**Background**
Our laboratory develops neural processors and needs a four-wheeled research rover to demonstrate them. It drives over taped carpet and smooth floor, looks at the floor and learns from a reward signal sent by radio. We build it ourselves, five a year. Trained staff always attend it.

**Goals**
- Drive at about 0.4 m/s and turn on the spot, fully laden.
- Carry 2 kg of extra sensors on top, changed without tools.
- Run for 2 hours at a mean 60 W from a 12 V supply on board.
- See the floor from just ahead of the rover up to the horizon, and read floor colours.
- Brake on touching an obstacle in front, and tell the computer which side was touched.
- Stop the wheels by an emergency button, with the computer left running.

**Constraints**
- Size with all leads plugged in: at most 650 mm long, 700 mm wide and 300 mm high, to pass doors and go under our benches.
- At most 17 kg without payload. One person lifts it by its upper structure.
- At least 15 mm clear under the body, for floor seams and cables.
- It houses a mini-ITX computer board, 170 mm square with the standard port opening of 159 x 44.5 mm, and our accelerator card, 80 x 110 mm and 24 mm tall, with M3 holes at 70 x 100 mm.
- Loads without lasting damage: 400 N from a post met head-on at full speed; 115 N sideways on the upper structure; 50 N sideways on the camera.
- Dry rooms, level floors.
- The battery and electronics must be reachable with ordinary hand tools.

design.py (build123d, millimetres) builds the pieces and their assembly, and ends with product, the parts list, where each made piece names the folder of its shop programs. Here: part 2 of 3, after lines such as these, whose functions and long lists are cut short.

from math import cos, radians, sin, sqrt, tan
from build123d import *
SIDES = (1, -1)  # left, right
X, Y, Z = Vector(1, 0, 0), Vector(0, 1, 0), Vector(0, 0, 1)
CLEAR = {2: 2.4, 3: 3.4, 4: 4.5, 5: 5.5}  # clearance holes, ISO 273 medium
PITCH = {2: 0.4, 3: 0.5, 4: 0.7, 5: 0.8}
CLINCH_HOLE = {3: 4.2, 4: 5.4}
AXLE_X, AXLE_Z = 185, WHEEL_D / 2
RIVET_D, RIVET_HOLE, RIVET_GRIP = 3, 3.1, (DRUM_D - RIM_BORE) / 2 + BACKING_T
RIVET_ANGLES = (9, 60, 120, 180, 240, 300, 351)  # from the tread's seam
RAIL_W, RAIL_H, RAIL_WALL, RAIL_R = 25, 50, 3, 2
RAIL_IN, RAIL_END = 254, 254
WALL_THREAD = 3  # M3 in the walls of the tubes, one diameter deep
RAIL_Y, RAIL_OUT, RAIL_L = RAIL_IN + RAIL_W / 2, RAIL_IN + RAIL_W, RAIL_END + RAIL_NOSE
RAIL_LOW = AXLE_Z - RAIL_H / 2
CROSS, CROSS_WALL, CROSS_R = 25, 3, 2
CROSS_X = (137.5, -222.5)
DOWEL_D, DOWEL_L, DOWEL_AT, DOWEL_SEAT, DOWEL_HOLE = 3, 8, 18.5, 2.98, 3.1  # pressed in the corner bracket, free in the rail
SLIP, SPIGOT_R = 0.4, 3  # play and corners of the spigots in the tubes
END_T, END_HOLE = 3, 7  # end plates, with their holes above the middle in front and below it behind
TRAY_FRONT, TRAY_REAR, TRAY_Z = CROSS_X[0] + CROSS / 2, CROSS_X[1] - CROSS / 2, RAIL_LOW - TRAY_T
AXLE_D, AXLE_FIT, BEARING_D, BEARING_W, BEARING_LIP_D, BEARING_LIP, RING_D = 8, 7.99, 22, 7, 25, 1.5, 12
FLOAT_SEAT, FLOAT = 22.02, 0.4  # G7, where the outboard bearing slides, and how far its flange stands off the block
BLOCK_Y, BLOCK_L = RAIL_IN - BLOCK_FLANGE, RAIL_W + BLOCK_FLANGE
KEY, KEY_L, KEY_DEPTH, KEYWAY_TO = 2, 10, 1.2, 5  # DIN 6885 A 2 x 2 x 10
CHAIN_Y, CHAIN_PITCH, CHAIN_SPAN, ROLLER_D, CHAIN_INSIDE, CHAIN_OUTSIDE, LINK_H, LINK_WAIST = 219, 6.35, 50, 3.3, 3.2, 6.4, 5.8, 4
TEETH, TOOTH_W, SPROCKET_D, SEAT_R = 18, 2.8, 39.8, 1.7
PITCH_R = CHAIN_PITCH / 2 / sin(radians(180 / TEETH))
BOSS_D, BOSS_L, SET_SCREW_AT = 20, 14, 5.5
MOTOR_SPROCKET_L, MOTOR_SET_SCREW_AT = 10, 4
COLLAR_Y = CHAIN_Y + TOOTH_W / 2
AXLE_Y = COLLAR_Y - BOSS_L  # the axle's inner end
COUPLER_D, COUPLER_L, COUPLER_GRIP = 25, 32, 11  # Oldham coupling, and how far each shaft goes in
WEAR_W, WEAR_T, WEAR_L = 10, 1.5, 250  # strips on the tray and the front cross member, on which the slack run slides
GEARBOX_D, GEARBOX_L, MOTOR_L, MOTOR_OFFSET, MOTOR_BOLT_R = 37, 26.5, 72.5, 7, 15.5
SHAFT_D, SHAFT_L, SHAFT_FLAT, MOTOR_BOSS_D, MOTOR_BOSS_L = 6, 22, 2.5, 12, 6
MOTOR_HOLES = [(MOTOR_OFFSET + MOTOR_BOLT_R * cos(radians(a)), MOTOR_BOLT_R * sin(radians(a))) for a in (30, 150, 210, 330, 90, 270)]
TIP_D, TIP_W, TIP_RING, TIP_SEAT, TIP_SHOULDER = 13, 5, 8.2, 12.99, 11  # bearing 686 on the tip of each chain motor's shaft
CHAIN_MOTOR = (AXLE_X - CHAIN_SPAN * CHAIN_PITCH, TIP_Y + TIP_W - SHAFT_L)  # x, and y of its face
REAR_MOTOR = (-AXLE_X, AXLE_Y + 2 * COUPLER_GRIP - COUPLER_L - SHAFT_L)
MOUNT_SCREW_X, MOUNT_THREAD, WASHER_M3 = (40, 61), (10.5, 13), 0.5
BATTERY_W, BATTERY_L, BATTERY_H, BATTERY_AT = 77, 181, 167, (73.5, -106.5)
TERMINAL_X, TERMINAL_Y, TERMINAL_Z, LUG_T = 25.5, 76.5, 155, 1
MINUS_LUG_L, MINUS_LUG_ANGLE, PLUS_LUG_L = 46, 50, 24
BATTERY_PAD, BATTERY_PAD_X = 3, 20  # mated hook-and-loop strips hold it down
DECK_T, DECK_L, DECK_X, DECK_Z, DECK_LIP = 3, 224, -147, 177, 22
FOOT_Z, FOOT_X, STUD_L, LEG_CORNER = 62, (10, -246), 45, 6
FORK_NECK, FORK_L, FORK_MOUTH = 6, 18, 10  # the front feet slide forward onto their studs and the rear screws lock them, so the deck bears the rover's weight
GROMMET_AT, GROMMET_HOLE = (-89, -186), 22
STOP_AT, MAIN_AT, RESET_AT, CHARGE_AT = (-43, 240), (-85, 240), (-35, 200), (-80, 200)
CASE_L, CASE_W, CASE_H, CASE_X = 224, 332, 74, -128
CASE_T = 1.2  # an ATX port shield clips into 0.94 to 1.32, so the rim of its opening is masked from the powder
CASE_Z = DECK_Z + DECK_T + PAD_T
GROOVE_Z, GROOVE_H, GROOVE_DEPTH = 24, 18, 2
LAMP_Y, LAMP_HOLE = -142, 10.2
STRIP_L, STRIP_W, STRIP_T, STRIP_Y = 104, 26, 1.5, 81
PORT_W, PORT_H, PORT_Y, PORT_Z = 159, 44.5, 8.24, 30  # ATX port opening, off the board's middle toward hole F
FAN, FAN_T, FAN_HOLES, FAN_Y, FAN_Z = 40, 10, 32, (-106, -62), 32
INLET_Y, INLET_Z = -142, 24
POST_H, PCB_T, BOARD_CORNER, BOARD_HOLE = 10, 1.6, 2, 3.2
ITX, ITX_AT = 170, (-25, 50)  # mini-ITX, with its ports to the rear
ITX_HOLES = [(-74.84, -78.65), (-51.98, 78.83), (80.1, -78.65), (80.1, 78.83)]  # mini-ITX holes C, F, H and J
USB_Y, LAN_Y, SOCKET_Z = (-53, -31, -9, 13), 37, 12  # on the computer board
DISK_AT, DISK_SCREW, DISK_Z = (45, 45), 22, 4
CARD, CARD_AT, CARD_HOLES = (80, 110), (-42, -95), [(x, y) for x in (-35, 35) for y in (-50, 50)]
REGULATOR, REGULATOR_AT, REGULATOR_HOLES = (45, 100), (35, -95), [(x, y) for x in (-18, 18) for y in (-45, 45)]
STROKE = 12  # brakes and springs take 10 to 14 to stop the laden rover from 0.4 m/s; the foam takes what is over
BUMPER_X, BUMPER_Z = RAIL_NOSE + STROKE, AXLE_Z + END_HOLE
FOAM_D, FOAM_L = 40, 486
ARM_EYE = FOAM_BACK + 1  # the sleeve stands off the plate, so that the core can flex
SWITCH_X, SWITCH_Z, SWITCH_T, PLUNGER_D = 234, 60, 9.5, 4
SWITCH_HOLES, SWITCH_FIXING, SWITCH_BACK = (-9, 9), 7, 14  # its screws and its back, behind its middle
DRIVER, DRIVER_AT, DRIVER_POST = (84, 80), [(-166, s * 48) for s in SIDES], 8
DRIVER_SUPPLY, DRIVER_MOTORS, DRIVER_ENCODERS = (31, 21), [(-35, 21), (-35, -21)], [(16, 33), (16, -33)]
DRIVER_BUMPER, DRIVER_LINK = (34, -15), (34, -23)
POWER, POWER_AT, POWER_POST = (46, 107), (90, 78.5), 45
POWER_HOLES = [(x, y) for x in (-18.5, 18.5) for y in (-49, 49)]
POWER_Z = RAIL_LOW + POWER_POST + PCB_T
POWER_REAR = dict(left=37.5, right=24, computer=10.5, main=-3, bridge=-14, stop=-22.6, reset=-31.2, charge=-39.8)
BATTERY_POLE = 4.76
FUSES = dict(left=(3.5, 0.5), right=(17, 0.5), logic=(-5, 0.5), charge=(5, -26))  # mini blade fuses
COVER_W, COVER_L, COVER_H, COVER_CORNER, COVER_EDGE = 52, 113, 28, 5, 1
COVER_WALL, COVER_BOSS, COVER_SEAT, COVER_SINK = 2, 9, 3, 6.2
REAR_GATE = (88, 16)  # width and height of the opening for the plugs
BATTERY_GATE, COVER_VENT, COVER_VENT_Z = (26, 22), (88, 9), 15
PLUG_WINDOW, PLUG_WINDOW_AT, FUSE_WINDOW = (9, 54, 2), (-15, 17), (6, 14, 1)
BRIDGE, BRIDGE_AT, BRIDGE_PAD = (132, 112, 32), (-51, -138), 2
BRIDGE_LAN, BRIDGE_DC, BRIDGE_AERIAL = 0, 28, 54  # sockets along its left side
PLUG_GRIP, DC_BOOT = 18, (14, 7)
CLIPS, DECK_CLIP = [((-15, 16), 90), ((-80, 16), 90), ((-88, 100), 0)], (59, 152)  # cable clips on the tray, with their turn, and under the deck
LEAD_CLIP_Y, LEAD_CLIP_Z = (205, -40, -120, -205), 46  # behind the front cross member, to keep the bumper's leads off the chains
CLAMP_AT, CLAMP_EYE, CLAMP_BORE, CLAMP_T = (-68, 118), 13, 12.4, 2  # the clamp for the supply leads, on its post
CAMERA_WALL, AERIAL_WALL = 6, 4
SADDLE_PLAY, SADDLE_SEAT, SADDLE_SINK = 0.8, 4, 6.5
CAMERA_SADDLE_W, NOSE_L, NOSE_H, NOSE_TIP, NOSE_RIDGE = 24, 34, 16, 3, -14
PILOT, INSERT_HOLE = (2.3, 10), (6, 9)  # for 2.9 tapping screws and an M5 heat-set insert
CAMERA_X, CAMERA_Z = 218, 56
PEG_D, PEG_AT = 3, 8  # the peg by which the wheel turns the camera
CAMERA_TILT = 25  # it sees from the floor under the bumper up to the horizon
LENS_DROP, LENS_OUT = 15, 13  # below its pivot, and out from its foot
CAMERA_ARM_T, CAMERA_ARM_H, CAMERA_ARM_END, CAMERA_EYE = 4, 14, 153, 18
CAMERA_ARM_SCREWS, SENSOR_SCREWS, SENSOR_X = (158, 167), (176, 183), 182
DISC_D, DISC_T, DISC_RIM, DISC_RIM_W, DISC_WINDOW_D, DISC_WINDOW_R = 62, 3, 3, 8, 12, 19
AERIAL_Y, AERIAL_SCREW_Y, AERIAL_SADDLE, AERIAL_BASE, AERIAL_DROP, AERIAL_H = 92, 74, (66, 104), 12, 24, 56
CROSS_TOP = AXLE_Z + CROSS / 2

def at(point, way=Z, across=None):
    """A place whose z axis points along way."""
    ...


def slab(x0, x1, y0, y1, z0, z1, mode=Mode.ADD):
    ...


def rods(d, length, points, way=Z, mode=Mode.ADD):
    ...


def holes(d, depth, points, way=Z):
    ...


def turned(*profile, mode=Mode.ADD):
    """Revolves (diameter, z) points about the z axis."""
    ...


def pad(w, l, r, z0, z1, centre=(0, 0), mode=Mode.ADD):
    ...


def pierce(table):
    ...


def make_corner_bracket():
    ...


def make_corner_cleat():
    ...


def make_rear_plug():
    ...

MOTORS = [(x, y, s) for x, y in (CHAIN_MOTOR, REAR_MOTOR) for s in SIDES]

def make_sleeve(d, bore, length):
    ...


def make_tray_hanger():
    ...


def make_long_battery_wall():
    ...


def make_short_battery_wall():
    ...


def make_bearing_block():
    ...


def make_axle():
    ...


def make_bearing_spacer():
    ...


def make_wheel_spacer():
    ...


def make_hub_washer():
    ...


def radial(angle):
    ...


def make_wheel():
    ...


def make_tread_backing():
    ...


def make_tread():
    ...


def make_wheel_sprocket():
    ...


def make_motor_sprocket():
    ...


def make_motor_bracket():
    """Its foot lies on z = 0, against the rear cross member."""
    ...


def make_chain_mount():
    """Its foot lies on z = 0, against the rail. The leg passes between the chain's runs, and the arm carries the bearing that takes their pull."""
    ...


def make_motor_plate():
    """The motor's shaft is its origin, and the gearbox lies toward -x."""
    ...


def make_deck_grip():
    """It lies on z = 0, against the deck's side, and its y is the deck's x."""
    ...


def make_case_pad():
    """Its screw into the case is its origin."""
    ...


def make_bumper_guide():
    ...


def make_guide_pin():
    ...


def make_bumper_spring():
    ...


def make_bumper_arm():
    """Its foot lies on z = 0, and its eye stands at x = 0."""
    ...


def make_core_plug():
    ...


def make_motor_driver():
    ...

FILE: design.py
def make_power_cover():
    w, l, h, t = COVER_W, COVER_L, COVER_H, COVER_WALL
    posts = [(x, y, 0) for x, y in POWER_HOLES]
    with BuildPart() as cover:
        pad(w, l, COVER_CORNER, 0, h)
        chamfer(cover.faces().sort_by(Axis.Z)[-1].edges(), COVER_EDGE)
        pad(w - 2 * t, l - 2 * t, COVER_CORNER - t, 0, h - t, mode=Mode.SUBTRACT)
        rods(COVER_BOSS, h - t, posts)
        for x, y in POWER_HOLES:  # webs from the bosses to the end walls
            slab(x - t, x + t, y, y / abs(y) * (l / 2 - t), 0, h - t)
        holes(CLEAR[3], h, posts)
        holes(COVER_SINK, h, [(x, y, COVER_SEAT) for x, y in POWER_HOLES])
        gates = [(REAR_GATE, (-w / 2, 0, 0), X), (BATTERY_GATE, (0, -l / 2, 0), Y), (COVER_VENT, (w / 2, 0, COVER_VENT_Z), -X)]
        for (wide, high), place, way in gates:
            with Locations(at(place, way, Z)):
                Box(high, wide, t, align=(Align.MIN, Align.CENTER, Align.MIN), mode=Mode.SUBTRACT)
        pad(*PLUG_WINDOW, h - t, h, PLUG_WINDOW_AT, Mode.SUBTRACT)
        for place in FUSES.values():
            pad(*FUSE_WINDOW, h - t, h, place, Mode.SUBTRACT)
    return cover.part


def saddle(y0, y1, wall, high, drop, screw_y):
    """A channel that straddles the cross member, whose top lies at z = 0, with a sunk screw."""
    inside = (CROSS + SADDLE_PLAY) / 2
    slab(-inside - wall, inside + wall, y0, y1, -drop, high)
    slab(-inside, inside, y0, y1, -drop, 0, Mode.SUBTRACT)
    holes(CLEAR[WALL_THREAD], high, [(0, screw_y, 0)])
    holes(SADDLE_SINK, high, [(0, screw_y, SADDLE_SEAT)])


def make_camera_saddle():
    half, arm_z, front = CAMERA_SADDLE_W / 2, CAMERA_Z - CROSS_TOP, (CROSS + SADDLE_PLAY) / 2
    with BuildPart() as mount:
        saddle(-half, half, CAMERA_WALL, NOSE_H, NOSE_H, 0)
        slab(front, NOSE_L, -half, half, -NOSE_H, NOSE_H)
        with BuildSketch(Plane.XZ):  # the top falls toward the camera
            Polygon((NOSE_RIDGE, NOSE_H), (NOSE_L, NOSE_TIP), (NOSE_L, NOSE_H), align=None)
        extrude(amount=half, both=True, mode=Mode.SUBTRACT)
        slab(CAMERA_ARM_END - CROSS_X[0] - SLIP, NOSE_L, -half, 0, -NOSE_H, arm_z + CAMERA_ARM_H / 2 + SLIP, Mode.SUBTRACT)
        holes(*PILOT, [(x - CROSS_X[0], 0, arm_z) for x in CAMERA_ARM_SCREWS], Y)
    return mount.part


def make_aerial_saddle():
    with BuildPart() as mount:
        saddle(*[y - AERIAL_Y for y in AERIAL_SADDLE], AERIAL_WALL, AERIAL_BASE, AERIAL_DROP, AERIAL_SCREW_Y - AERIAL_Y)
        fillet(mount.edges().filter_by(Axis.Y).group_by(Axis.Z)[-1], AERIAL_WALL)
        holes(*INSERT_HOLE, [(0, 0, AERIAL_BASE)], -Z)
    return mount.part


def make_camera_arm():
    """The camera's pivot is its origin."""
    length = CAMERA_X - CAMERA_ARM_END
    with BuildPart() as arm:
        with BuildSketch():
            Rectangle(length, CAMERA_ARM_H, align=(Align.MAX, Align.CENTER))
            Circle(CAMERA_EYE / 2)
            pierce([(0, 0, CLEAR[5])] + [(x - CAMERA_X, 0, CLEAR[3]) for x in CAMERA_ARM_SCREWS + SENSOR_SCREWS])
        extrude(amount=CAMERA_ARM_T)
    return arm.part


DISC_WINDOWS = [radial(a) * DISC_WINDOW_R for a in (60, 180, 300)]
PEG_HOLE, PEG_PLACE = PEG_D + 0.2, radial(90 + CAMERA_TILT) * PEG_AT


def make_tilt_wheel():
    with BuildPart() as disc:
        turned((CLEAR[5], 0), (DISC_D, 0), (DISC_D, DISC_RIM_W), (DISC_D - 2 * DISC_RIM, DISC_RIM_W), (DISC_D - 2 * DISC_RIM, DISC_T), (CLEAR[5], DISC_T))
        holes(DISC_WINDOW_D, DISC_T, DISC_WINDOWS)
        holes(PEG_HOLE, DISC_T, [PEG_PLACE])
    return disc.part


# Bought units, drawn to their outer sizes

def make_bearing_outer():
    with BuildPart() as ring:
        turned((RING_D + 0.6, -BEARING_LIP + 0.3), (19, -BEARING_LIP + 0.3), (19, -BEARING_LIP), (BEARING_LIP_D, -BEARING_LIP), (BEARING_LIP_D, 0), (BEARING_D, 0),
               (BEARING_D, BEARING_W - BEARING_LIP), (19, BEARING_W - BEARING_LIP), (19, BEARING_W - BEARING_LIP - 0.3), (RING_D + 0.6, BEARING_W - BEARING_LIP - 0.3))
    return ring.part


def make_bearing_inner():
    with BuildPart() as ring:
        turned((AXLE_D, -BEARING_LIP), (RING_D + 0.5, -BEARING_LIP), (RING_D + 0.5, BEARING_W - BEARING_LIP), (AXLE_D, BEARING_W - BEARING_LIP))
    return ring.part


def make_tip_outer():
    with BuildPart() as ring:
        turned((TIP_SHOULDER, 0), (TIP_D, 0), (TIP_D, TIP_W), (TIP_SHOULDER, TIP_W), (TIP_SHOULDER, TIP_W - 0.3), (TIP_RING + 0.1, TIP_W - 0.3), (TIP_RING + 0.1, 0.3), (TIP_SHOULDER, 0.3))
    return ring.part


def make_coupler():
    """Two hubs and the disc that slides between them, as one piece; z = 0 is the motor's end."""
    d, l, grip = COUPLER_D, COUPLER_L, COUPLER_GRIP
    with BuildPart() as coupler:
        turned((SHAFT_D, 0), (d, 0), (d, grip), (d - 1, grip), (d - 1, l - grip), (d, l - grip), (d, l), (AXLE_D, l), (AXLE_D, l - grip - 0.5), (0, l - grip - 0.5), (0, grip + 0.5), (SHAFT_D, grip + 0.5))
        holes(4, d, [(0, 0, z) for z in (SET_SCREW_AT, l - SET_SCREW_AT)], X)
    return coupler.part


def make_key():
    with BuildPart() as key:
        with BuildSketch():
            SlotOverall(KEY_L, KEY)
        extrude(amount=KEY)
    return key.part


def make_gearmotor():
    with BuildPart() as motor:
        rods(GEARBOX_D, GEARBOX_L, [(MOTOR_OFFSET, 0, 0)], -Z)
        rods(34, MOTOR_L - 15, [(MOTOR_OFFSET, 0, 0)], -Z)
        rods(35, 15, [(MOTOR_OFFSET, 0, -MOTOR_L)])  # encoder cap
        chamfer(motor.faces().sort_by(Axis.Z)[0].edges(), 1.5)
        rods(MOTOR_BOSS_D, MOTOR_BOSS_L, [(0, 0, 0)])
        holes(SHAFT_D + 0.06, 14, [(0, 0, MOTOR_BOSS_L)], -Z)
        holes(3, 5, [(x, y, 0) for x, y in MOTOR_HOLES], -Z)
    return motor.part


def make_gearmotor_shaft():
    with BuildPart() as shaft:
        turned((0, -7.9), (SHAFT_D - 0.01, -7.9), (SHAFT_D - 0.01, SHAFT_L - 0.3), (SHAFT_D - 0.6, SHAFT_L), (0, SHAFT_L))
        slab(SHAFT_FLAT, SHAFT_D, -SHAFT_D, SHAFT_D, MOTOR_BOSS_L + 0.5, SHAFT_L, Mode.SUBTRACT)
    return shaft.part


def make_chain():
    """The motor's sprocket is its origin."""
    span = CHAIN_SPAN * CHAIN_PITCH
    wrap = [radial(90 + k * 360 / TEETH) * PITCH_R for k in range(TEETH // 2)]
    half = wrap + [Vector(k * CHAIN_PITCH, -PITCH_R) for k in range(CHAIN_SPAN)]
    pins = half + [X * span - p for p in half]
    with BuildPart() as chain:
        with BuildSketch(Plane.XY.offset(CHAIN_INSIDE / 2), Plane.XY.offset(-CHAIN_OUTSIDE / 2)):
            with Locations((span / 2, 0)):
                SlotCenterToCenter(span, 2 * PITCH_R + LINK_WAIST)
                SlotCenterToCenter(span, 2 * PITCH_R - LINK_WAIST, mode=Mode.SUBTRACT)
            with Locations(*pins):
                Circle(LINK_H / 2)
        extrude(amount=(CHAIN_OUTSIDE - CHAIN_INSIDE) / 2)
        rods(ROLLER_D, CHAIN_INSIDE, [p - Z * CHAIN_INSIDE / 2 for p in pins])
    return chain.part


def make_battery():
    w, l, h, shoulder = BATTERY_W, BATTERY_L, BATTERY_H, TERMINAL_Z - 5
    with BuildPart() as battery:
        pad(w - 1, l - 1, 3, 0, shoulder - 8)
        pad(w, l, 3, shoulder - 8, shoulder)
        pad(w - 3, l - 3, 2, shoulder, h)
        for s in SIDES:
            slab(w / 2 - 28, w / 2, s * (l / 2 - 34), s * l / 2, shoulder, h, Mode.SUBTRACT)
        slab(w / 2 - 16, w / 2, -l / 2, l / 2, shoulder + 3, h, Mode.SUBTRACT)
        rods(12, 5, [(TERMINAL_X, s * TERMINAL_Y, shoulder) for s in SIDES])
        holes(5, 9, [(TERMINAL_X, s * TERMINAL_Y, TERMINAL_Z) for s in SIDES], -Z)
    return battery.part


def make_lug(length):
    with BuildPart() as lug:
        rods(10, LUG_T, [(0, 0, 0)])
        slab(0, 12, -3, 3, 0, LUG_T)
        rods(8, length - 9, [(9, 0, 4)], X)
        holes(5.3, LUG_T, [(0, 0, 0)])
    return lug.part


def make_bridge():
    w, l, h = BRIDGE
    with BuildPart() as bridge:
        pad(w, l, 6, 0, h)
        fillet(bridge.faces().sort_by(Axis.Z)[-1].edges(), 2)
        slab(BRIDGE_LAN - 6, BRIDGE_LAN + 6, l / 2 - 10, l / 2, h / 2 - 4, h / 2 + 4, Mode.SUBTRACT)
        holes(5.5, 10, [(BRIDGE_DC, l / 2, h / 2)], -Y)
        rods(8, 9, [(BRIDGE_AERIAL, l / 2, h / 2)], Y)
    return bridge.part


def make_tape(l, w, t):
    with BuildPart() as tape:
        slab(-l / 2, l / 2, -w / 2, w / 2, 0, t)
    return tape.part


def make_cable_clip(wide, length):
    h = wide / 2
    with BuildPart() as clip:
        with BuildSketch(Plane.XZ):
            Polygon((h, 0), (-h, 0), (-h, 7), (h - 2, 7), (h, 8), (h, 6.8), (h - 2, 2), (h - 3, 5.8), (1.5 - h, 5.8), (1.5 - h, 0.8), (h, 0.8), align=None)
        extrude(amount=length / 2, both=True)
    return clip.part


def make_cable_clamp():
    eye = (-5, -CLAMP_EYE, CLAMP_BORE / 2 + 1)
    with BuildPart() as clamp:
        slab(-5, 5, -CLAMP_EYE, 5, 0, CLAMP_T)
        rods(CLAMP_BORE + 2, 10, [eye], X)
        holes(CLAMP_BORE, 10, [eye], X)
        holes(CLEAR[3], CLAMP_T, [(0, 0, 0)])
    return clamp.part


def make_computer_board():
    rear, top, port_z = -ITX / 2, PCB_T, PORT_Z - POST_H
    wall = -CASE_L / 2 - ITX_AT[0]
    with BuildPart() as board:
        slab(rear, -rear, rear, -rear, 0, top)
        holes(4, top, [(x, y, 0) for x, y in ITX_HOLES])
        slab(wall, wall + CASE_T, PORT_Y - PORT_W / 2 + 0.2, PORT_Y + PORT_W / 2 - 0.2, port_z - PORT_H / 2 + 0.2, port_z + PORT_H / 2 - 0.2)  # port shield
        slab(wall, rear + 20, -64, 70, top, 26)
        for y in USB_Y:
            slab(wall, wall + 10, y - 6, y + 6, SOCKET_Z - 2.25, SOCKET_Z + 2.25, Mode.SUBTRACT)
        slab(wall, wall + 10, LAN_Y - 6, LAN_Y + 6, SOCKET_Z - 4, SOCKET_Z + 4, Mode.SUBTRACT)
        slab(-45, 15, -45, 15, top, 7)  # processor and its heat sink
        for k in range(9):
            slab(-45 + k * 7.25, -43 + k * 7.25, -45, 15, 7, 32)
        slab(30, 36, -62, 10, top, 30)  # memory
        slab(62, 72, -62, -12, top, 14)  # supply socket
        slab(-50, -20, -76, -68, top, 10)  # headers for card and fans
        slab(68, 76, 0, 14, top, 10)  # header for the lamp
        rods(5, DISK_Z, [(DISK_AT[0] + DISK_SCREW, DISK_AT[1], 0)])
        holes(2, DISK_Z, [(DISK_AT[0] + DISK_SCREW, DISK_AT[1], DISK_Z)], -Z)
        slab(DISK_AT[0] - 31, DISK_AT[0] - 25.5, DISK_AT[1] - 15, DISK_AT[1] + 15, top, DISK_Z + 3)
    return board.part


def make_disk():
    with BuildPart() as disk:
        slab(-25.5, 25.5, -15, 15, 0, 1)
        for x in (-18, -1):
            slab(x, x + 14, -10, 10, 1, 2.4)
        holes(CLEAR[2], 1, [(DISK_SCREW, 0, 0)])
    return disk.part


def make_accelerator():
    with BuildPart() as card:
        pad(*CARD, 2, 0, PCB_T)
        holes(BOARD_HOLE, PCB_T, [(x, y, 0) for x, y in CARD_HOLES])
        slab(-22, 22, -22, 22, PCB_T, 7)
        for k in range(7):
            slab(-22, 22, -22 + k * 7, -20 + k * 7, 7, 24)
        slab(-10, 10, 40, 48, PCB_T, 10)  # link to the computer
        slab(26, 34, -8, 8, PCB_T, 10)  # supply
        for x in (-18, 4):
            slab(x, x + 14, -42, -32, PCB_T, 3)
    return card.part


def make_regulator():
    with BuildPart() as regulator:
        pad(*REGULATOR, 2, 0, PCB_T)
        holes(BOARD_HOLE, PCB_T, [(x, y, 0) for x, y in REGULATOR_HOLES])
        slab(-10, 10, -46, -36, PCB_T, 12)  # input
        slab(-12, 12, 34, 44, PCB_T, 12)  # output
        rods(16, 12, [(0, y, PCB_T) for y in (-20, 0)])
        rods(10, 14, [(x, 20, PCB_T) for x in (-12, 0, 12)])
    return regulator.part


def make_fan():
    with BuildPart() as fan:
        pad(FAN, FAN, 4, 0, FAN_T)
        holes(38, FAN_T, [(0, 0, 0)])
        rods(20, FAN_T - 1, [(0, 0, 1)])
        with Locations((0, 0, FAN_T / 2)), PolarLocations(14.5, 7):
            Box(10, 8, 1, rotation=(40, 0, 0))
        with Locations((0, 0, FAN_T / 2)), GridLocations(FAN_HOLES, FAN_HOLES, 2, 2):
            Cylinder(1.5, FAN_T, mode=Mode.SUBTRACT)
    return fan.part


def make_lamp():
    with BuildPart() as lamp:
        turned((0, -16), (8, -16), (8, -10), (10, -10), (10, 0), (14, 0), (14, 1.5), (11, 2), (8, 4), (0, 5))
    return lamp.part


def make_stop_button():
    with BuildPart() as button:
        turned((0, -32), (15, -32), (15, -14), (16, -14), (16, 0), (22, 0), (22, 8), (14, 8), (14, 13), (30, 13), (30, 18), (22, 22), (0, 23))
    return button.part


def make_rocker():
    with BuildPart() as switch:
        slab(-10.5, 10.5, -7.5, 7.5, 0, 2)
        slab(-8.3, 8.3, -5, 5, 2, 5)
        slab(-9.5, 9.5, -6.35, 6.35, -11, 0)
        slab(-3.9, 3.9, -2.4, 2.4, -17, -11)
    return switch.part


def make_push_button():
    with BuildPart() as switch:
        turned((0, -19), (8, -19), (8, -10), (10, -10), (10, 0), (14, 0), (14, 2), (8, 2), (8, 5), (0, 5))
    return switch.part


def make_jack():
    with BuildPart() as jack:
        turned((0, -13), (6.5, -13), (6.5, -8), (8, -8), (8, 0), (10, 0), (10, 2), (5.5, 2), (5.5, -7), (0, -7))
    return jack.part


def make_plug(tip, grip):
    """A moulded plug; tip and grip are (width, height, length), and z = 0 is the socket's mouth."""
    with BuildPart() as plug:
        slab(-tip[1] / 2, tip[1] / 2, -tip[0] / 2, tip[0] / 2, -tip[2], 0)
        pad(grip[1], grip[0], 2, 0, grip[2])
    return plug.part


def make_dc_plug():
    with BuildPart() as plug:
        turned((0, -8), (5.54, -8), (5.54, 0), (10, 0), (10, 11), (8, 12), (0, 12))
        rods(7, DC_BOOT[0], [(0, 0, DC_BOOT[1])], X)
    return plug.part


def make_grommet():
    with BuildPart() as grommet:
        d = GROMMET_HOLE
        turned((12, -2), (d + 4, -2), (d + 4, 0), (d, 0), (d, DECK_T), (d + 4, DECK_T), (d + 4, DECK_T + 2), (d, DECK_T + 4), (12, DECK_T + 4))
    return grommet.part


def make_bumper_switch():
    """It lies on z = 0, with its plunger along y."""
    with BuildPart() as switch:
        pad(30, SWITCH_BACK + 8, 2, 0, SWITCH_T, (0, 4 - SWITCH_BACK / 2))
        holes(3.2, SWITCH_T, [(x, -SWITCH_FIXING, 0) for x in SWITCH_HOLES])
        rods(8, 7, [(0, 8, SWITCH_T / 2)], Y)
        holes(PLUNGER_D + 0.1, 16 + STROKE, [(0, 15, SWITCH_T / 2)], -Y)
    return switch.part


def make_switch_plunger():
    with BuildPart() as plunger:
        length = BUMPER_X - SWITCH_X
        turned((0, 0), (PLUNGER_D, 0), (PLUNGER_D, length - 1), (PLUNGER_D - 2, length), (0, length))
    return plunger.part


def make_camera():
    """It stands on z = 0 by its stud, and looks along x."""
    with BuildPart() as camera:
        pad(24, 30, 4, 0, 24, (0, LENS_DROP - 4))
        rods(14, 12, [(10, LENS_DROP, LENS_OUT)], X)
        holes(10, 1.5, [(22, LENS_DROP, LENS_OUT)], -X)
        rods(5, 18, [(0, 0, 0)], -Z)
        rods(PEG_D, 2.5, [(PEG_AT, 0, 0)], -Z)
    return camera.part


def make_colour_sensor():
    with BuildPart() as sensor:
        pad(20, 16, 2, 0, 24)
        holes(3, 8, [(x - SENSOR_X, 0, 0) for x in SENSOR_SCREWS])
        holes(10, 1.5, [(0, -8, 13)], Y)
    return sensor.part


def make_aerial():
    with BuildPart() as aerial:
        turned((0, -6), (5, -6), (5, 0), (18, 0), (18, 6), (13, 9), (13, AERIAL_H - 12), (17, AERIAL_H - 10), (17, AERIAL_H - 5), (8, AERIAL_H), (0, AERIAL_H))
    return aerial.part


def hexagon(across, z0, z1, mode=Mode.ADD):
    with BuildSketch(Plane.XY.offset(z0)) as outline:
        RegularPolygon(across / 2, 6, major_radius=False)
    extrude(outline.sketch, z1 - z0, mode=mode)


def make_nut(d, across, high):
    with BuildPart() as nut:
        hexagon(across, 0, high)
        holes(d, high, [(0, 0, 0)])
    return nut.part


def make_cap_screw(d, length):
    head, key = {2: (3.8, 1.5), 3: (5.5, 2.5), 4: (7, 3), 5: (8.5, 4)}[d]
    with BuildPart() as screw:
        turned((0, -length), (d, -length), (d, 0), (head, 0), (head, d), (0, d))
        hexagon(key, d / 2, d, Mode.SUBTRACT)
    return screw.part


def make_button_screw(d, length):
    head, high, key = 1.9 * d, 0.55 * d, {3: 2, 4: 2.5, 5: 3}[d]
    with BuildPart() as screw:
        turned((0, -length), (d, -length), (d, 0), (head, 0), (head, 0.15 * high), (0.9 * head, 0.4 * high), (0.42 * head, high), (0, high))
        hexagon(key, high / 3, high, Mode.SUBTRACT)
    return screw.part


def make_sunk_screw(length):
    with BuildPart() as screw:
        turned((0, -length), (3, -length), (3, -1.86), (6.7, 0), (0, 0))
        hexagon(2, -1.2, 0, Mode.SUBTRACT)
    return screw.part


def make_set_screw(d, length):
    with BuildPart() as screw:
        turned((0, -length), (d - 1, -length), (d, 0.5 - length), (d, 0), (0, 0))
        hexagon(d / 2, -2, 0, Mode.SUBTRACT)
    return screw.part


def make_stud():
    with BuildPart() as stud:
        rods(5, STUD_L, [(0, 0, 0)], -Z)
    return stud.part


def make_dowel():
    with BuildPart() as dowel:
        rods(DOWEL_D, DOWEL_L, [(0, 0, 0)])
        chamfer(dowel.edges().filter_by(GeomType.CIRCLE), 0.3)
    return dowel.part


def make_tapping_screw():
    with BuildPart() as screw:
        turned((0, -13), (2.9, -11.5), (2.9, 0), (5.6, 0), (5.6, 1), (3.2, 2.4), (0, 2.4))
    return screw.part


def make_rivet(grip):
    with BuildPart() as rivet:
        turned((0, -grip - 1.8), (3.4, -grip - 1.2), (5.2, -grip), (RIVET_D, -grip), (RIVET_D, 0), (5.2, 0), (3.4, 1.2), (0, 1.8))
    return rivet.part


def make_clinch_nut(d):
    body, high = {3: (6.3, 1.5), 4: (7.9, 2)}[d]
    with BuildPart() as nut:
        turned((d, -0.9), (CLINCH_HOLE[d], -0.9), (CLINCH_HOLE[d], 0), (body, 0), (body, high), (d, high))
    return nut.part


def make_thumb_nut():
    with BuildPart() as nut:
        turned((5, 0), (10, 0), (10, 6.5), (20, 6.5), (20, 11.5), (5, 11.5))
    return nut.part


def make_insert():
    with BuildPart() as insert:
        turned((5, -7), (6, -7), (6, 0), (5, 0))
    return insert.part


# Places

def outward(x, y, s, z=AXLE_Z):
    """On side s, with z pointing away from the middle and x pointing up."""
    return at((x, s * y, z), Y * s, Z)


def inward(x, y, s, z=AXLE_Z):
    return at((x, s * y, z), -Y * s, Z)


def on_deck(x, y, z=DECK_T):
    return Vector(DECK_X + x, y, DECK_Z + z)


def in_case(x, y, z):
    return Vector(CASE_X + x, y, CASE_Z + z)


WHEELS = [(e * AXLE_X, s) for e in SIDES for s in SIDES]
WHEEL_NAMES = ["front left", "front right", "rear left", "rear right"]
BEARINGS = [place for x, s in WHEELS for place in (outward(x, BLOCK_Y, s), inward(x, RAIL_OUT + FLOAT, s))]
TERMINALS = [Vector(BATTERY_AT[0] + TERMINAL_X, BATTERY_AT[1] + s * TERMINAL_Y, RAIL_LOW + BATTERY_PAD + TERMINAL_Z) for s in SIDES]
CHAIN_MOUNTS = [at((CHAIN_MOTOR[0], s * RAIL_IN, AXLE_Z), -Y * s, X) for s in SIDES]
GEARBOXES = [at((x, s * y, AXLE_Z), Y * s, side) for (x, y, s), side in zip(MOTORS, (-X, -X, Z, Z))]  # the chain motors lie behind their shafts, the rear ones above
COUPLER_Y = AXLE_Y + COUPLER_GRIP - COUPLER_L
MOTOR_SET_SCREWS = [(CHAIN_MOTOR[0], COLLAR_Y - MOTOR_SPROCKET_L + MOTOR_SET_SCREW_AT), (REAR_MOTOR[0], COUPLER_Y + SET_SCREW_AT)]
FOAM_X = BUMPER_X + END_T + ARM_EYE
DRIVER_Z = TRAY_Z + DRIVER_POST + PCB_T
BRIDGE_SOCKETS = [Vector(BRIDGE_AT[0] + x, BRIDGE_AT[1] + BRIDGE[1] / 2, RAIL_LOW + BRIDGE_PAD + BRIDGE[2] / 2) for x in (BRIDGE_LAN, BRIDGE_DC, BRIDGE_AERIAL)]
PORTS = [in_case(-CASE_L / 2, ITX_AT[1] + y, POST_H + SOCKET_Z) for y in (*USB_Y, LAN_Y)]
INLET = in_case(-CASE_L / 2, INLET_Y, INLET_Z)
LAMP = in_case(CASE_L / 2 - GROOVE_DEPTH, LAMP_Y, GROOVE_Z)
LOOK = Vector(cos(radians(CAMERA_TILT)), 0, -sin(radians(CAMERA_TILT)))


def cable(d, finish, *corners):
    """A cable on the frame: straight between its corners, and round each at three and a half diameters."""
    points = [Vector(p) for p in corners]
    ways = [(b - a).normalized() for a, b in zip(points, points[1:])]
    through = [(points[0], ways[0])]
    for corner, before, after in zip(points[1:], ways, ways[1:]):
        reach = 3.5 * d * tan(radians(before.get_angle(after)) / 2)
        through += [(corner - before * reach, before), (corner + after * reach, after)]
    through.append((points[-1], ways[-1]))
    return {"d": d, "finish": finish, "through": [["frame", [round(v, 2) for v in p], [round(v, 3) for v in way]] for p, way in through]}

def harness():
    red, black, white, grey = "#c8402c rubber", "black rubber", "white rubber", "grey rubber"
    level, low, behind = POWER_Z + 4, RAIL_LOW + 3, CASE_X - CASE_L / 2 - 40
    rear, near = POWER_AT[0] - POWER[0] / 2, POWER_AT[1] - POWER[1] / 2

    def from_power(name):
        y = POWER_AT[1] + POWER_REAR[name]
        return [(rear, y, level), (rear - 22, y, level)]

    def onto_driver(k, plug, high):
        x, y = DRIVER_AT[k][0] + plug[0], DRIVER_AT[k][1] + plug[1]
        return [(x, y, high), (x, y, DRIVER_Z + 7)]

    def to_port(k, high):
        p = PORTS[k]
        return [(-160, p.Y, high), (behind, p.Y, high), (behind, p.Y, p.Z), p - X * PLUG_GRIP]

    def to_panel(name, d, lane, high, place, depth):
        y, end = POWER_AT[1] + POWER_REAR[name], on_deck(*place, DECK_T - depth)
        return cable(d, black, *from_power(name), (5, y, low), (lane, y, low), (lane, 128, low), (lane, 128, DECK_Z - 3), (lane, 172, DECK_Z - 3), (lane, 200, high), (end.X, end.Y, high), end)

    def through_clamp(dy, dz, before, after):
        y, z = CLAMP_AT[1] - CLAMP_EYE + dy, RAIL_LOW + POWER_POST + CLAMP_BORE / 2 + 1 + dz
        return [(CLAMP_AT[0] + before, y, z), (CLAMP_AT[0] - after, y, z)]

    def inside(d, finish, *corners):
        return cable(d, finish, *[in_case(*p) for p in corners])

    plus, minus = TERMINALS[0] + Z * 4 + Y * PLUS_LUG_L, TERMINALS[1] + Z * 4 + radial(MINUS_LUG_ANGLE) * MINUS_LUG_L
    poles = [POWER_AT[0] + s * BATTERY_POLE for s in SIDES]
    grommet, inlet = on_deck(*GROMMET_AT), INLET - X * (2 + DC_BOOT[1]) - Y * DC_BOOT[0]
    bridge_dc, lens = BRIDGE_SOCKETS[1] + Y * DC_BOOT[1] + Z * DC_BOOT[0], Vector(CAMERA_X, DISC_T + LENS_OUT, CAMERA_Z) + Y.cross(LOOK) * LENS_DROP
    cables = [
        cable(4.5, red, plus, plus + Y * 18, (poles[0], near - 18, level), (poles[0], near + 1, level)),
        cable(4.5, black, minus, minus + radial(MINUS_LUG_ANGLE) * 20, (142, -70, 188), (108, -22, 201), (poles[1] - 2, 0, 194), (poles[1], near - 18, level), (poles[1], near + 1, level)),
        cable(5.5, red, *from_power("left"), (22, 142, 108), (-26, 142, 108), *through_clamp(2.9, -0.5, 18, 22), *onto_driver(0, DRIVER_SUPPLY, 72)),
        cable(5.5, red, *from_power("right"), (22, 134, 110), (-20, 134, 110), *through_clamp(-2.9, -0.5, 24, 20), *onto_driver(1, DRIVER_SUPPLY, 82)),
        cable(4, black, *from_power("computer"), (20, 118, 108), (-34, 105, 108), *through_clamp(0, 3.9, 11, 12), (-100, 90, 95), (grommet.X, grommet.Y, 110), grommet + Z * 8, (inlet.X, grommet.Y - 2, inlet.Z + 4), inlet + Vector(0, -8, 0), inlet),
        cable(3, black, *from_power("bridge"), (10, 10, level), (bridge_dc.X, bridge_dc.Y, level), bridge_dc),
        to_panel("main", 4, -78, 135, MAIN_AT, 17), to_panel("stop", 3, -85, 129, STOP_AT, 32), to_panel("reset", 3, -92, 123, RESET_AT, 19), to_panel("charge", 3, -99, 117, CHARGE_AT, 13),
        cable(4, white, lens - LOOK * 12, lens - LOOK * 118, (106, 9, low), (-110, 9, low), (-110, 9, 122), *to_port(1, 122)),
        cable(3, white, (SENSOR_X, -CAMERA_ARM_T - 24, CAMERA_Z), (SENSOR_X, -45, CAMERA_Z), (SENSOR_X - 3, -82, 54), (157, -82, 54), (158, -45, 42), (158, 48, 42), (158, 48, 67), (118, 48, 67), (60, 42, low), (30, 22, low), (-110, 22, low), (-110, 22, 129), *to_port(3, 129)),
        cable(2.5, white, (CROSS_X[0], AERIAL_Y - 9, CROSS_TOP + AERIAL_BASE + 3), (CROSS_X[0], 57, CROSS_TOP + AERIAL_BASE + 3), (119, 57, 64), (55, 44, 36), (0, 0, 43), BRIDGE_SOCKETS[2] + Y * 9),
        cable(4, grey, BRIDGE_SOCKETS[0] + Y * PLUG_GRIP, BRIDGE_SOCKETS[0] + Y * 50, (-112, -4, 55), (-118, -4, 136), *to_port(4, 136)),
    ]
    bumper_ways = [(white, [(122, 172, 44), (20, 172, 44), (6, 170, 128), (-30, 170, 128), (-42, 160, 60), (-42, 33, 60)]),
                   (black, [(122, 16, 44), (104, 16, low), (-96, 16, low), (-96, 16, 46), (-96, -25, 46), (-96, -63, 56)])]
    cables.append(cable(3, black, *reversed(onto_driver(0, DRIVER_LINK, 70)), (-126, -24, 70), *onto_driver(1, DRIVER_LINK, 70)))
    for k, (s, (colour, way)) in enumerate(zip(SIDES, bumper_ways)):
        usb = Vector(DRIVER_AT[k][0] + DRIVER[0] / 2, DRIVER_AT[k][1], DRIVER_Z + 7)
        switch = Vector(SWITCH_X - SWITCH_BACK, s * (RAIL_IN - SWITCH_T / 2), SWITCH_Z)
        cables += [
            cable(2.5, colour, switch, switch - X * 8, (207, s * 238, 48), (202, s * 238, 31), (118, s * 238, 31), (118, s * 228, 46), (122, s * 214, 44), *way, *onto_driver(k, DRIVER_BUMPER, way[-1][2])),
            cable(3.5, grey, usb, usb + X * 22, (usb.X + 22, usb.Y, 115), *to_port(2 - 2 * k, 115)),
        ]
        for gearbox, plug, swing in ((GEARBOXES[k + 2], k, 17), (GEARBOXES[k], 1 - k, 40)):
            cap = (gearbox * Location((MOTOR_OFFSET, 0, -MOTOR_L))).position
            cables += [cable(3.5, red, cap + Z * 9, cap + Z * 9 - Y * s * swing, *onto_driver(k, DRIVER_MOTORS[plug], 68)),
                       cable(3, grey, cap, cap - Y * s * (swing - 5), *onto_driver(k, DRIVER_ENCODERS[plug], 60))]
    (rx, ry), (cx, cy), (bx, by), top = REGULATOR_AT, CARD_AT, ITX_AT, POST_H + 10
    fan_x = CASE_T + FAN_T / 2 - CASE_L / 2
    return cables + [
        inside(3.5, red, (13 - CASE_L / 2, INLET_Y, INLET_Z), (-85, INLET_Y, INLET_Z), (-60, INLET_Y, 42), (rx, ry - 41, 42), (rx, ry - 41, top + 2)),
        inside(6, "yellow rubber", (rx + 4, ry + 39, top + 2), (rx + 4, ry + 39, 50), (bx + 67, by - 37, 50), (bx + 67, by - 37, top + 4)),
        inside(3, red, (rx - 8, ry + 39, top + 2), (rx - 8, ry + 39, 40), (cx + 30, cy, 40), (cx + 30, cy, top)),
        inside(4, grey, (cx, cy + 44, top), (cx, cy + 44, 40), (bx - 26, by - 72, 40), (bx - 26, by - 72, top)),
        inside(3, black, (CASE_L / 2 - GROOVE_DEPTH - 16, LAMP_Y, GROOVE_Z), (80, LAMP_Y, GROOVE_Z), (75, -60, 40), (bx + 72, by + 7, 40), (bx + 72, by + 7, top)),
        *[inside(3, black, (fan_x, y, FAN_Z + FAN / 2), (fan_x, y, 64), (bx - 38 - 7 * k, by - 72, 64), (bx - 38 - 7 * k, by - 72, top)) for k, y in enumerate(FAN_Y)],
    ]


# Parts list and order of assembly

def made(name, material, finish, **more):
    return {name: {"folder": name.lower().replace(" ", "_"), "material": material, "finish": finish, **more}}


def bought(name, sold_as, finish=None, material=None, grams=None, **more):
    given = {"finish": finish, "material": material, "grams": grams}
    return {name: {"bought": sold_as, **{k: v for k, v in given.items() if v}, **more}}


def thread(d, start, end, male=False, pitch=None):
    return {"male": male, "d": d, "pitch": pitch or PITCH[d], "from": list(start), "to": list(end)}


def n(name, *numbers):
    return [f"{name}-{k}" for k in numbers]


def run(name, last, first=1):
    return n(name, *range(first, last + 1))


def put(copies, way, travel):
    return {"put": copies, "from": list(way), "travel": travel}


def group(name, first, *steps):
    return {"group": name, "steps": [{"put": first}, *steps]}


def parts_list():
    bar, sheet, blue, gold, black, anodised, dark = "aluminium 6061-T6", "aluminium 5052-H32", "#1238b0", "#a08c34", "#1c1c20", " anodised aluminium", "blackened steel"
    motor, bearing, switch = "DC gear motor 37D 12 V 131:1, 76 rpm, 4.4 N m and 5.5 A at stall, with 64-count encoder", "flanged ball bearing F608ZZ 8 x 22 x 7", "plunger limit switch NC 24 V 1 A, opens at 1.5 of 13 mm travel"
    stud_threads = [thread(5, *[(FOOT_X[0], s * y, FOOT_Z - AXLE_Z) for y in (RAIL_W / 2, RAIL_W / 2 - RAIL_WALL)]) for s in SIDES]
    rows = [
        *[made(name, bar, blue + " paint", threads=stud_threads) for name in ("Left rail", "Right rail")],
        *[made(name, bar, blue + " paint") for name in ("Cross member", "Rear cross member")],
        *[made(name, bar, blue + anodised) for name in ("Corner bracket", "Corner cleat", "Case front")],
        *[made(name, bar, black + anodised) for name in ("Rear plug", "Motor bracket", "Bearing block", "Chain mount", "Deck grip")],
        *[made(name, bar, "aluminium") for name in ("Wheel", "Hub washer", "Tray hanger", "Bearing spacer", "Wheel spacer", "Bumper core", "Core plug")],
        *[made(name, sheet, "black paint") for name in ("Tray", "Deck", "Bumper plate", "Rear plate", "Long battery wall", "Short battery wall", "Case body", "Case pad", "Bumper arm", "Camera arm", "Motor plate")],
        *[made(name, "aluminium 7075-T6", gold + anodised) for name in ("Wheel sprocket", "Motor sprocket")],
        *[made(name, "stainless steel 303", "stainless steel") for name in ("Axle", "Guide pin")],
        *[made(name, "PA12", "white plastic") for name in ("Power cover", "Camera saddle", "Aerial saddle")],
        *[made(name, "FR4", "green plastic") for name in ("Motor driver", "Power board")],
        made("Tread", "rubber NR", "#c07a30 rubber"), made("Tread backing", "fabric", "#8a5a28 fabric"), made("Bumper sleeve", "foam", "#303032 rubber"),
        made("Lid", "ABS", "#3c3c3c plastic"), made("Bumper guide", "acetal (POM)", "black plastic"), made("Tilt wheel", "acetal (POM)", "black plastic"),
        made("Bumper spring", "stainless steel 304", "stainless steel"), made("Notch bar", "stainless steel 304", "stainless steel"),
        bought("Gearmotor", motor, "dark grey paint", "steel", 204, threads=[thread(3, (x, y, 0), (x, y, -5)) for x, y in MOTOR_HOLES]),
        bought("Gearmotor shaft", motor, "steel", "steel", 6),
        bought("Bearing outer ring", bearing, "steel", "steel", 10), bought("Bearing inner ring", bearing, "steel", "steel", 3),
        bought("Tip outer ring", "BEARING 686"), bought("Tip inner ring", "BEARING 686"),
        bought("Coupler", "Oldham coupling 25 x 32, bores 6 and 8, 4.7 N m, for 2 mm of offset", black + anodised, bar, 31,
               threads=[thread(4, (COUPLER_D / 2, 0, z), (bore / 2, 0, z)) for bore, z in ((SHAFT_D, SET_SCREW_AT), (AXLE_D, COUPLER_L - SET_SCREW_AT))]),
        bought("Chain", f"roller chain ANSI 25, 6.35 pitch, {2 * CHAIN_SPAN + TEETH} links", dark, "steel", 102),
        *[bought(name, "self-adhesive nylon wear strip 10 x 1.5", "black plastic", "PA6", grams) for name, grams in (("Lower wear strip", 4.3), ("Upper wear strip", 0.4))],
        bought("Key", "parallel key DIN 6885 A 2 x 2 x 10", "steel", "steel C45", 0.3),
        bought("Battery", "sealed lead-acid battery 12 V 17 Ah, 181 x 77 x 167", "#c4c4c2 plastic", "ABS", 5000, threads=[thread(5, (TERMINAL_X, s * TERMINAL_Y, TERMINAL_Z), (TERMINAL_X, s * TERMINAL_Y, TERMINAL_Z - 9)) for s in SIDES]),
        bought("Plus lug", "insulated ring terminal M5 for 4 mm2", "red plastic", "copper", 3), bought("Minus lug", "insulated ring terminal M5 for 4 mm2, long sleeve", "#7fa0dc plastic", "copper", 4),
        bought("Wireless bridge", "wireless network bridge 12 V 5 W", "#dcdce0 plastic", "ABS", 220),
        bought("Bridge tape", "double-sided foam tape 50 x 100 x 2", "black rubber", "foam", 4), bought("Lid strip", "self-adhesive hook-and-loop tape 26 x 104", "#161616 fabric", "fabric", 2),
        bought("Battery strip", "self-adhesive hook-and-loop tape 26 x 104, both halves", "#161616 fabric", "fabric", 4),
        bought("Case standoff", "self-clinching standoff M3 x 10 with 5.4 body", "zinc steel", "steel", 1.2, threads=[thread(3, (0, 0, POST_H), (0, 0, 0))]),
        bought("Computer board", "mini-ITX computer board 12 V 25 W with processor, heat sink, memory and port shield", "#1c5c34 plastic", "FR4", 420,
               threads=[thread(2, (DISK_AT[0] + DISK_SCREW, DISK_AT[1], DISK_Z), (DISK_AT[0] + DISK_SCREW, DISK_AT[1], 0))]),
        bought("Disk", "mSATA solid-state disk 64 GB", "#204070 plastic", "FR4", 8),
        bought("Neural accelerator", "FPGA module 12 V 10 W with heat sink, USB 3", "#803030 plastic", "FR4", 110),
        bought("Regulator", "DC-DC regulator module, 6 to 24 V in, 12 V 8 A out", "#1c5c34 plastic", "FR4", 60),
        bought("Fan", "fan 40 x 10, 12 V 1 W, with M3 inserts", "black plastic", "PBT-GF30", 14, threads=[thread(3, (e * FAN_HOLES / 2, s * FAN_HOLES / 2, 0), (e * FAN_HOLES / 2, s * FAN_HOLES / 2, FAN_T)) for e in SIDES for s in SIDES]),
        bought("Lamp", "panel lamp with M10 bush, green LED, 5 V 20 mA", "#e6ff8c plastic", "PC", 4, threads=[thread(10, (0, 0, 0), (0, 0, -10), True, 0.75)]),
        bought("Camera", "USB colour camera 5 V 1 W with M5 stud and locating peg", "black plastic", "ABS", 25, threads=[thread(5, (0, 0, 0), (0, 0, -18), True)]),
        bought("Colour sensor", "USB colour sensor 5 V with white LED", "#484448 plastic", "ABS", 10, threads=[thread(3, (x - SENSOR_X, 0, 0), (x - SENSOR_X, 0, 8)) for x in SENSOR_SCREWS]),
        bought("Aerial", "2.4 GHz stub aerial with M5 stud and lead", "white plastic", "ABS", 12, threads=[thread(5, (0, 0, 0), (0, 0, -6), True)]),
        bought("Bumper switch", switch, "#e0dc50 plastic", "PBT-GF30", 7), bought("Switch plunger", switch, "black plastic", "acetal (POM)", 1),
        bought("Stop button", "latching emergency stop button 16 mm, NC 24 V 3 A", "red plastic", "PC", 20, threads=[thread(16, (0, 0, 0), (0, 0, -14), True, 1)]),
        bought("Reset button", "momentary push button 10 mm, NO 24 V 1 A", "black plastic", "PC", 3, threads=[thread(10, (0, 0, 0), (0, 0, -10), True, 0.75)]),
        bought("Main switch", "SWITCH rocker", "black plastic"), bought("Charge socket", "JACK 5.5x2.1"), bought("Computer inlet", "JACK 5.5x2.1"),
        bought("USB plug", "moulded USB-A plug on its lead", "white plastic", "PVC", 5), bought("Network plug", "moulded RJ45 plug on its lead", "grey plastic", "PVC", 4),
        bought("Supply plug", "right-angle DC plug 5.5 x 2.1, 12 V 5 A, on its lead", "black plastic", "PVC", 5),
        *[bought(name, "self-adhesive flat cable clip 34 x 14", "black plastic", "PA6", 1.5) for name in ("Cable clip", "Deck clip")],
        bought("Lead clip", "self-adhesive cable clip 12 x 10", "black plastic", "PA6", 0.5), bought("Cable clamp", "P-clip cable clamp for a 12 mm bundle", "black plastic", "PA6", 1),
        bought("Grommet", "rubber grommet for a 22 hole, bore 12", "black rubber", "rubber", 3),
        *[bought(name, "hexagon standoff M3 x 45, female both ends", "black paint", "aluminium", 2.5, threads=[thread(3, (0, 0, 0), (0, 0, POWER_POST))]) for name in ("Power post", "Clamp post")],
        *[bought(name, size) for size, names in {
            "ISO4762 M3x8": ["Saddle screw"], "ISO4762 M3x10": ["Slide screw", "Block screw", "Hub screw", "Cover screw"], "ISO4762 M3x12": ["Switch screw"], "ISO7089 M3": ["Slide washer"],
            "ISO4762 M5x10": ["Corner screw", "Grip screw"], "ISO2338 3x8": ["Corner dowel"], "ISO7380 M4x25": ["Cleat screw"], "ISO4762 M4x30": ["Bracket screw"], "ISO4762 M2x4": ["Disk screw"],
            "ISO7380 M4x12": ["Spigot screw", "Guide screw", "Plate screw"], "ISO7380 M4x10": ["Plug screw"], "ISO7380 M4x8": ["Mount screw", "Foot screw"], "ISO7380 M3x10": ["Sensor screw"],
            "ISO7380 M3x20": ["Hanger screw"], "ISO7380 M3x8": ["Motor screw", "Post screw", "Clamp screw"], "ISO7380 M3x6": ["Tray screw", "Driver screw", "Board screw", "Chain motor screw"],
            "ISO7380 M5x8": ["Terminal screw"], "DIN137 M5": ["Terminal washer"],
            "ISO4026 M4x6": ["Axle set screw", "Motor set screw"], "TAPPING 2.9x13": ["Camera arm screw"], "RIVET 3x4": ["Tread rivet", "Notch rivet"], "RIVET 3x3": ["Wall rivet", "Tab rivet"],
            "CLINCH M3": ["Lid nut"], "CLINCH M4": ["Mount nut", "Foot nut"], "STANDOFF M3x8": ["Driver standoff"], "INSERT M5x7": ["Aerial insert"],
            "ISO4035 M16x1": ["Stop nut"], "ISO4035 M8x1": ["Socket nut"], "ISO4035 M10x0.75": ["Lamp nut", "Reset nut"]}.items() for name in names],
        bought("Deck stud", "ROD M5x45", "stainless steel"),
        *[bought(name, size, dark) for size, names in {
            "ISO7380 M5x12": ["Rear plate screw", "Core screw"], "ISO7380 M5x16": ["Deck screw", "Pin screw"], "DIN466 M5": ["Deck nut", "Camera nut"],
            "ISO7380 M3x8": ["Fan screw", "Floor screw", "End screw"], "ISO10642 M3x10": ["Field screw"], "ISO10642 M3x16": ["Band screw"]}.items() for name in names],
    ]
    return {name: entry for row in rows for name, entry in row.items()}


def assembly_order():
    sides = list(enumerate(SIDES, 1))
    steps = [{"put": ["Left rail-1"]}]
    ends = (("Cross member-1", [put(run("Corner cleat", 2), Z, 20), put(run("Cleat screw", 2), Z, 30)]), ("Rear cross member-1", [put(run("Spigot screw", 2), Z, 20)]))
    for k, (member, screws) in enumerate(ends, 1):
        corners = [(2 * k - 2 + j, s) for j, s in sides]
        steps += [group(f"corner {j}", n("Corner bracket", j), put(n("Corner dowel", 2 * j - 1, 2 * j), Y * s, 10)) for j, s in corners]
        steps += [group(f"cross {k}", [member], *[put([f"@corner {j}"], Y * s, 30) for j, s in corners], *screws), put([f"@cross {k}"], -Y, 20)]
    steps += [put(n("Corner screw", 1, 3), Y, 40), put(["Right rail-1"], -Y, 20), put(n("Corner screw", 2, 4), -Y, 40)]
    steps += [put(run("Lead clip", len(LEAD_CLIP_Y)), -X, 10), put(run("Upper wear strip", 2), Z, 10)]
    for k, (_, s) in enumerate(WHEELS, 1):
        inner, outer = [n("Bearing outer ring", j) + n("Bearing inner ring", j) for j in (2 * k - 1, 2 * k)]
        steps += [group(f"cartridge {k}", n("Bearing block", k), put(outer, Y * s, 10), put(n("Bearing spacer", k), -Y * s, 30), put(inner, -Y * s, 10)),
                  put([f"@cartridge {k}"], -Y * s, 40), put(run("Block screw", 4 * k, 4 * k - 3), -Y * s, 12), put(n("Axle", k), -Y * s, 65)]
    steps += [group("battery box", ["Long battery wall-1"], put(["Short battery wall-1"], -Z, 80), put(["Long battery wall-2"], -X, 20), put(run("Tab rivet", 4), Y, 10),
                    put(["Short battery wall-2"], -Z, 80), put(run("Tab rivet", 8, 5), -Y, 10)),
              group("tray", ["Tray-1"], put(run("Driver standoff", 8), -Z, 12), put(["@battery box"], Z, 20), put(run("Wall rivet", 10), Z, 10),
                    put(run("Power post", 4) + ["Clamp post-1"], Z, 10), put(run("Post screw", 5), -Z, 12), put(run("Tray hanger", 4) + run("Lower wear strip", 2) + run("Battery strip", 2), Z, 80)),
              put(["@tray"], -Z, 90), put(run("Tray screw", 8), -Z, 10), put(run("Hanger screw", 4), -Z, 25)]
    for k, (_, _, s) in reversed(list(enumerate(MOTORS, 1))):
        side, (screws, driven) = 2 - k % 2, ("Chain motor screw", "Motor sprocket") if k < 3 else ("Motor screw", "Coupler")
        unit = [put(n("Gearmotor", k) + n("Gearmotor shaft", k), -Y * s, 30), put(run(screws, 4 * side, 4 * side - 3), Y * s, 12),
                put(n(driven, side), Y * s, 20), put(n("Motor set screw", k), Z, 12)]
        if k < 3:
            steps += [put(n("Wheel sprocket", k), -Y * s, 20), put(n("Axle set screw", k), Z, 12), group(f"motor {k}", n("Motor plate", k), *unit),
                      group(f"drive {k}", n("Chain mount", k), put(n("Tip outer ring", k) + n("Tip inner ring", k), -Y * s, 20), put([f"@motor {k}"], -Y * s, 15), put(n("Plate screw", 2 * k - 1, 2 * k), -Y * s, 15)),
                      put([f"@drive {k}"], Z, 60), *[put(run(name, 4 * k, 4 * k - 3), -Y * s, 12) for name in ("Slide washer", "Slide screw")], {"put": n("Chain", k), "in_place": "opened"}]
        else:
            steps += [group(f"motor {k}", n("Motor bracket", side), *unit), {"put": [f"@motor {k}"], "path": [[0, -14 * s, 0], [0, 0, 60]]},
                      put(n("Bracket screw", 2 * side - 1, 2 * side), -X, 35), put(n("Axle set screw", k), Z, 12)]
    steps += [
        put(run("Motor driver", 2), Z, 50), put(run("Driver screw", 8), Z, 10), put(["Power board-1"], Z, 30), put(["Power cover-1"], Z, 40), put(run("Cover screw", 4), Z, 40),
        put(run("Cable clip", len(CLIPS)) + ["Bridge tape-1"], Z, 10), put(["Wireless bridge-1"], Z, 60), put(["Network plug-2", "Supply plug-2"], Y, 12),
        put(["Cable clamp-1"], Z, 20), put(["Clamp screw-1"], Z, 20),
        group("camera", ["Camera saddle-1"], put(["Camera arm-1"], -Y, 20), put(run("Camera arm screw", 2), -Y, 15), put(["Colour sensor-1"], -Y, 10), put(run("Sensor screw", 2), Y, 12),
              put(["Tilt wheel-1"], Y, 15), put(["Camera-1"], Y, 30), put(["Camera nut-1"], -Y, 20)), put(["@camera"], Z, 50),
        group("aerial", ["Aerial saddle-1"], put(["Aerial insert-1"], Z, 10)), put(["@aerial"], Z, 50), put(run("Saddle screw", 2), Z, 25), put(["Aerial-1"], Z, 10),
        *[step for k, s in sides for step in (put(n("Bumper switch", k) + n("Switch plunger", k), -Y * s, 10), put(n("Switch screw", 2 * k - 1, 2 * k), -Y * s, 15))],
        *[group(f"guide {k}", n("Bumper guide", k), put(n("Guide pin", k), -X, 55), put(n("Bumper spring", k), X, 25)) for k, _ in sides],
        group("roll", ["Bumper core-1"], put(["Bumper sleeve-1"], Y, FOAM_L + 5), *[step for k, s in sides for step in (put(n("Core plug", k), Y * s, 20), put(n("Bumper arm", k), Y * s, 10), put(n("Core screw", k), Y * s, 15))]),
        group("bumper", ["Bumper plate-1"], put(["Notch bar-1"], X, 10), put(run("Notch rivet", 4), X, 10), put(["@roll"], X, 10), put(["@guide 1"], -X, 10), put(["@guide 2"], -X, 10), put(run("Pin screw", 2), X, 20)), put(["@bumper"], X, 50),
        put(run("Rear plug", 2), -X, 30), put(run("Plug screw", 2) + run("Guide screw", 2), -Z, 15), put(["Rear plate-1"], -X, 10), put(run("Rear plate screw", 2), -X, 15),
        group("case front", ["Case front-1"], put(["Lamp-1"], X, 20), put(["Lamp nut-1"], -X, 20)),
        group("computer", ["Case body-1"], put(run("Case standoff", 12), -Z, 15), put(run("Mount nut", 4), Z, 5), put(run("Lid nut", 6), -Z, 5),
              put(["Computer inlet-1"], -X, 20), put(["Socket nut-2"], X, 15), put(run("Fan", 2), X, 15), put(run("Fan screw", 8), -X, 12),
              {"put": ["Computer board-1"], "path": [[3, 0, 0], [0, 0, 3], [17, 0, 0], [0, 0, 80]]}, put(["Neural accelerator-1", "Regulator-1"], Z, 80), put(run("Board screw", 12), Z, 80), put(["Disk-1"], Z, 10), put(["Disk screw-1"], Z, 8),
              put(["@case front"], X, 25), put(run("Floor screw", 3), -Z, 12), put(n("End screw", 1, 2), Y, 12), put(n("End screw", 3, 4), -Y, 12),
              put(["Lid-1"], Z, 20), put(run("Field screw", 4) + run("Band screw", 6), Z, 20), put(run("Lid strip", 2), Z, 10), put(run("Case pad", 4), -Z, 10), put(run("Mount screw", 4), -Z, 12)),
        group("deck", ["Deck-1"], *[step for k, s in sides for step in (put(n("Deck grip", k), Y * s, 20), put(n("Grip screw", 2 * k - 1, 2 * k), -Y * s, 15))], put(run("Foot nut", 4), -Z, 5), put(["Stop button-1", "Main switch-1", "Reset button-1", "Charge socket-1", "Grommet-1"], Z, 40), put(["Stop nut-1", "Reset nut-1", "Socket nut-1", "Deck clip-1"], -Z, 35),
              put(["@computer"], Z, 20), put(run("Foot screw", 4), Z, 15)),
        *[put(n("Deck stud", k), Y * s, 50) for k, s in sides], {"put": ["@deck"], "path": [[-FORK_L, 0, 0], [0, 0, 140]]}, *[put(n("Deck nut", k) + n("Deck screw", k), Y * s, 22) for k, s in sides],
        put(run("USB plug", 4) + ["Network plug-1", "Supply plug-1"], -X, 12),
    ]
    count = len(RIVET_ANGLES)
    for k, (x, s) in enumerate(WHEELS, 1):
        rivets = [put(n("Tread rivet", (k - 1) * count + j), (outward(0, 0, s, 0) * Location(radial(a))).position, 12) for j, a in enumerate(RIVET_ANGLES, 1)]
        steps += [group(f"wheel {k}", n("Wheel", k), {"put": n("Tread backing", k), "in_place": "wound"}, *rivets, {"put": n("Tread", k), "in_place": "wound"}),
                  put(n("Wheel spacer", k), Y * s, 25), put(n("Key", k), Z, 5), put([f"@wheel {k}"], Y * s, 30), put(n("Hub washer", k), Y * s, 12), put(n("Hub screw", k), Y * s, 20)]
    return steps + [put(["Battery-1"], Z, 90), put(["Plus lug-1", "Minus lug-1"], Z, 20), put(run("Terminal washer", 2), Z, 20), put(run("Terminal screw", 2), Z, 20)]


def wheel_body(k):
    count = len(RIVET_ANGLES)
    copies = [f"{name}-{k}" for name in ("Axle", "Wheel", "Tread", "Tread backing", "Key", "Bearing spacer", "Wheel spacer", "Hub washer", "Hub screw", "Axle set screw")]
    copies += n("Bearing inner ring", 2 * k - 1, 2 * k) + run("Tread rivet", count * k, count * (k - 1) + 1)
    return copies + (n("Wheel sprocket", k) if k < 3 else n("Coupler", k - 2) + n("Gearmotor shaft", k) + n("Motor set screw", k))


if __name__ == "__main__":
    corner, cleat, dowel, rear_plug, hanger, deck_grip = make_corner_bracket(), make_corner_cleat(), make_dowel(), make_rear_plug(), make_tray_hanger(), make_deck_grip()
    long_wall, short_wall = make_long_battery_wall(), make_short_battery_wall()
    block, outer_ring, inner_ring, axle, key = make_bearing_block(), make_bearing_outer(), make_bearing_inner(), make_axle(), make_key()
    bearing_spacer, wheel_spacer, hub_washer, wheel, tread = make_bearing_spacer(), make_wheel_spacer(), make_hub_washer(), make_wheel(), make_tread()
    wheel_sprocket, motor_sprocket, coupler, chain = make_wheel_sprocket(), make_motor_sprocket(), make_coupler(), make_chain()
    bracket, gearmotor, gearmotor_shaft, driver = make_motor_bracket(), make_gearmotor(), make_gearmotor_shaft(), make_motor_driver()
    backing, chain_mount, motor_plate, washer = make_tread_backing(), make_chain_mount(), make_motor_plate(), make_sleeve(7, 3.2, WASHER_M3)
    tip_outer, tip_inner = make_tip_outer(), make_sleeve(TIP_RING, SHAFT_D, TIP_W)
    lower_strip, upper_strip, battery_strip = make_tape(WEAR_L, WEAR_W, WEAR_T), make_tape(CROSS, WEAR_W, WEAR_T), make_tape(STRIP_W, STRIP_L, BATTERY_PAD)
    guide, pin, spring, arm, core_plug = make_bumper_guide(), make_guide_pin(), make_bumper_spring(), make_bumper_arm(), make_core_plug()
    bumper_switch, plunger, case_pad, fan, jack = make_bumper_switch(), make_switch_plunger(), make_case_pad(), make_fan(), make_jack()
    usb_plug, lan_plug, dc_plug = make_plug((12.04, 4.54, 9), (16, 8, PLUG_GRIP)), make_plug((12.04, 8.04, 9), (14, 12, PLUG_GRIP)), make_dc_plug()
    strip, thumb_nut, tapping_screw, tread_rivet, wall_rivet = make_tape(STRIP_L, STRIP_W, STRIP_T), make_thumb_nut(), make_tapping_screw(), make_rivet(RIVET_GRIP), make_rivet(3)
    cap = {size: make_cap_screw(*size) for size in ((2, 4), (3, 8), (3, 10), (3, 12), (4, 30), (5, 10))}
    button = {size: make_button_screw(*size) for size in ((3, 6), (3, 8), (3, 10), (3, 20), (4, 8), (4, 10), (4, 12), (4, 25), (5, 8), (5, 12), (5, 16))}
    set_screw, stud, short_lid_screw, long_lid_screw = make_set_screw(4, 6), make_stud(), make_sunk_screw(10), make_sunk_screw(16)
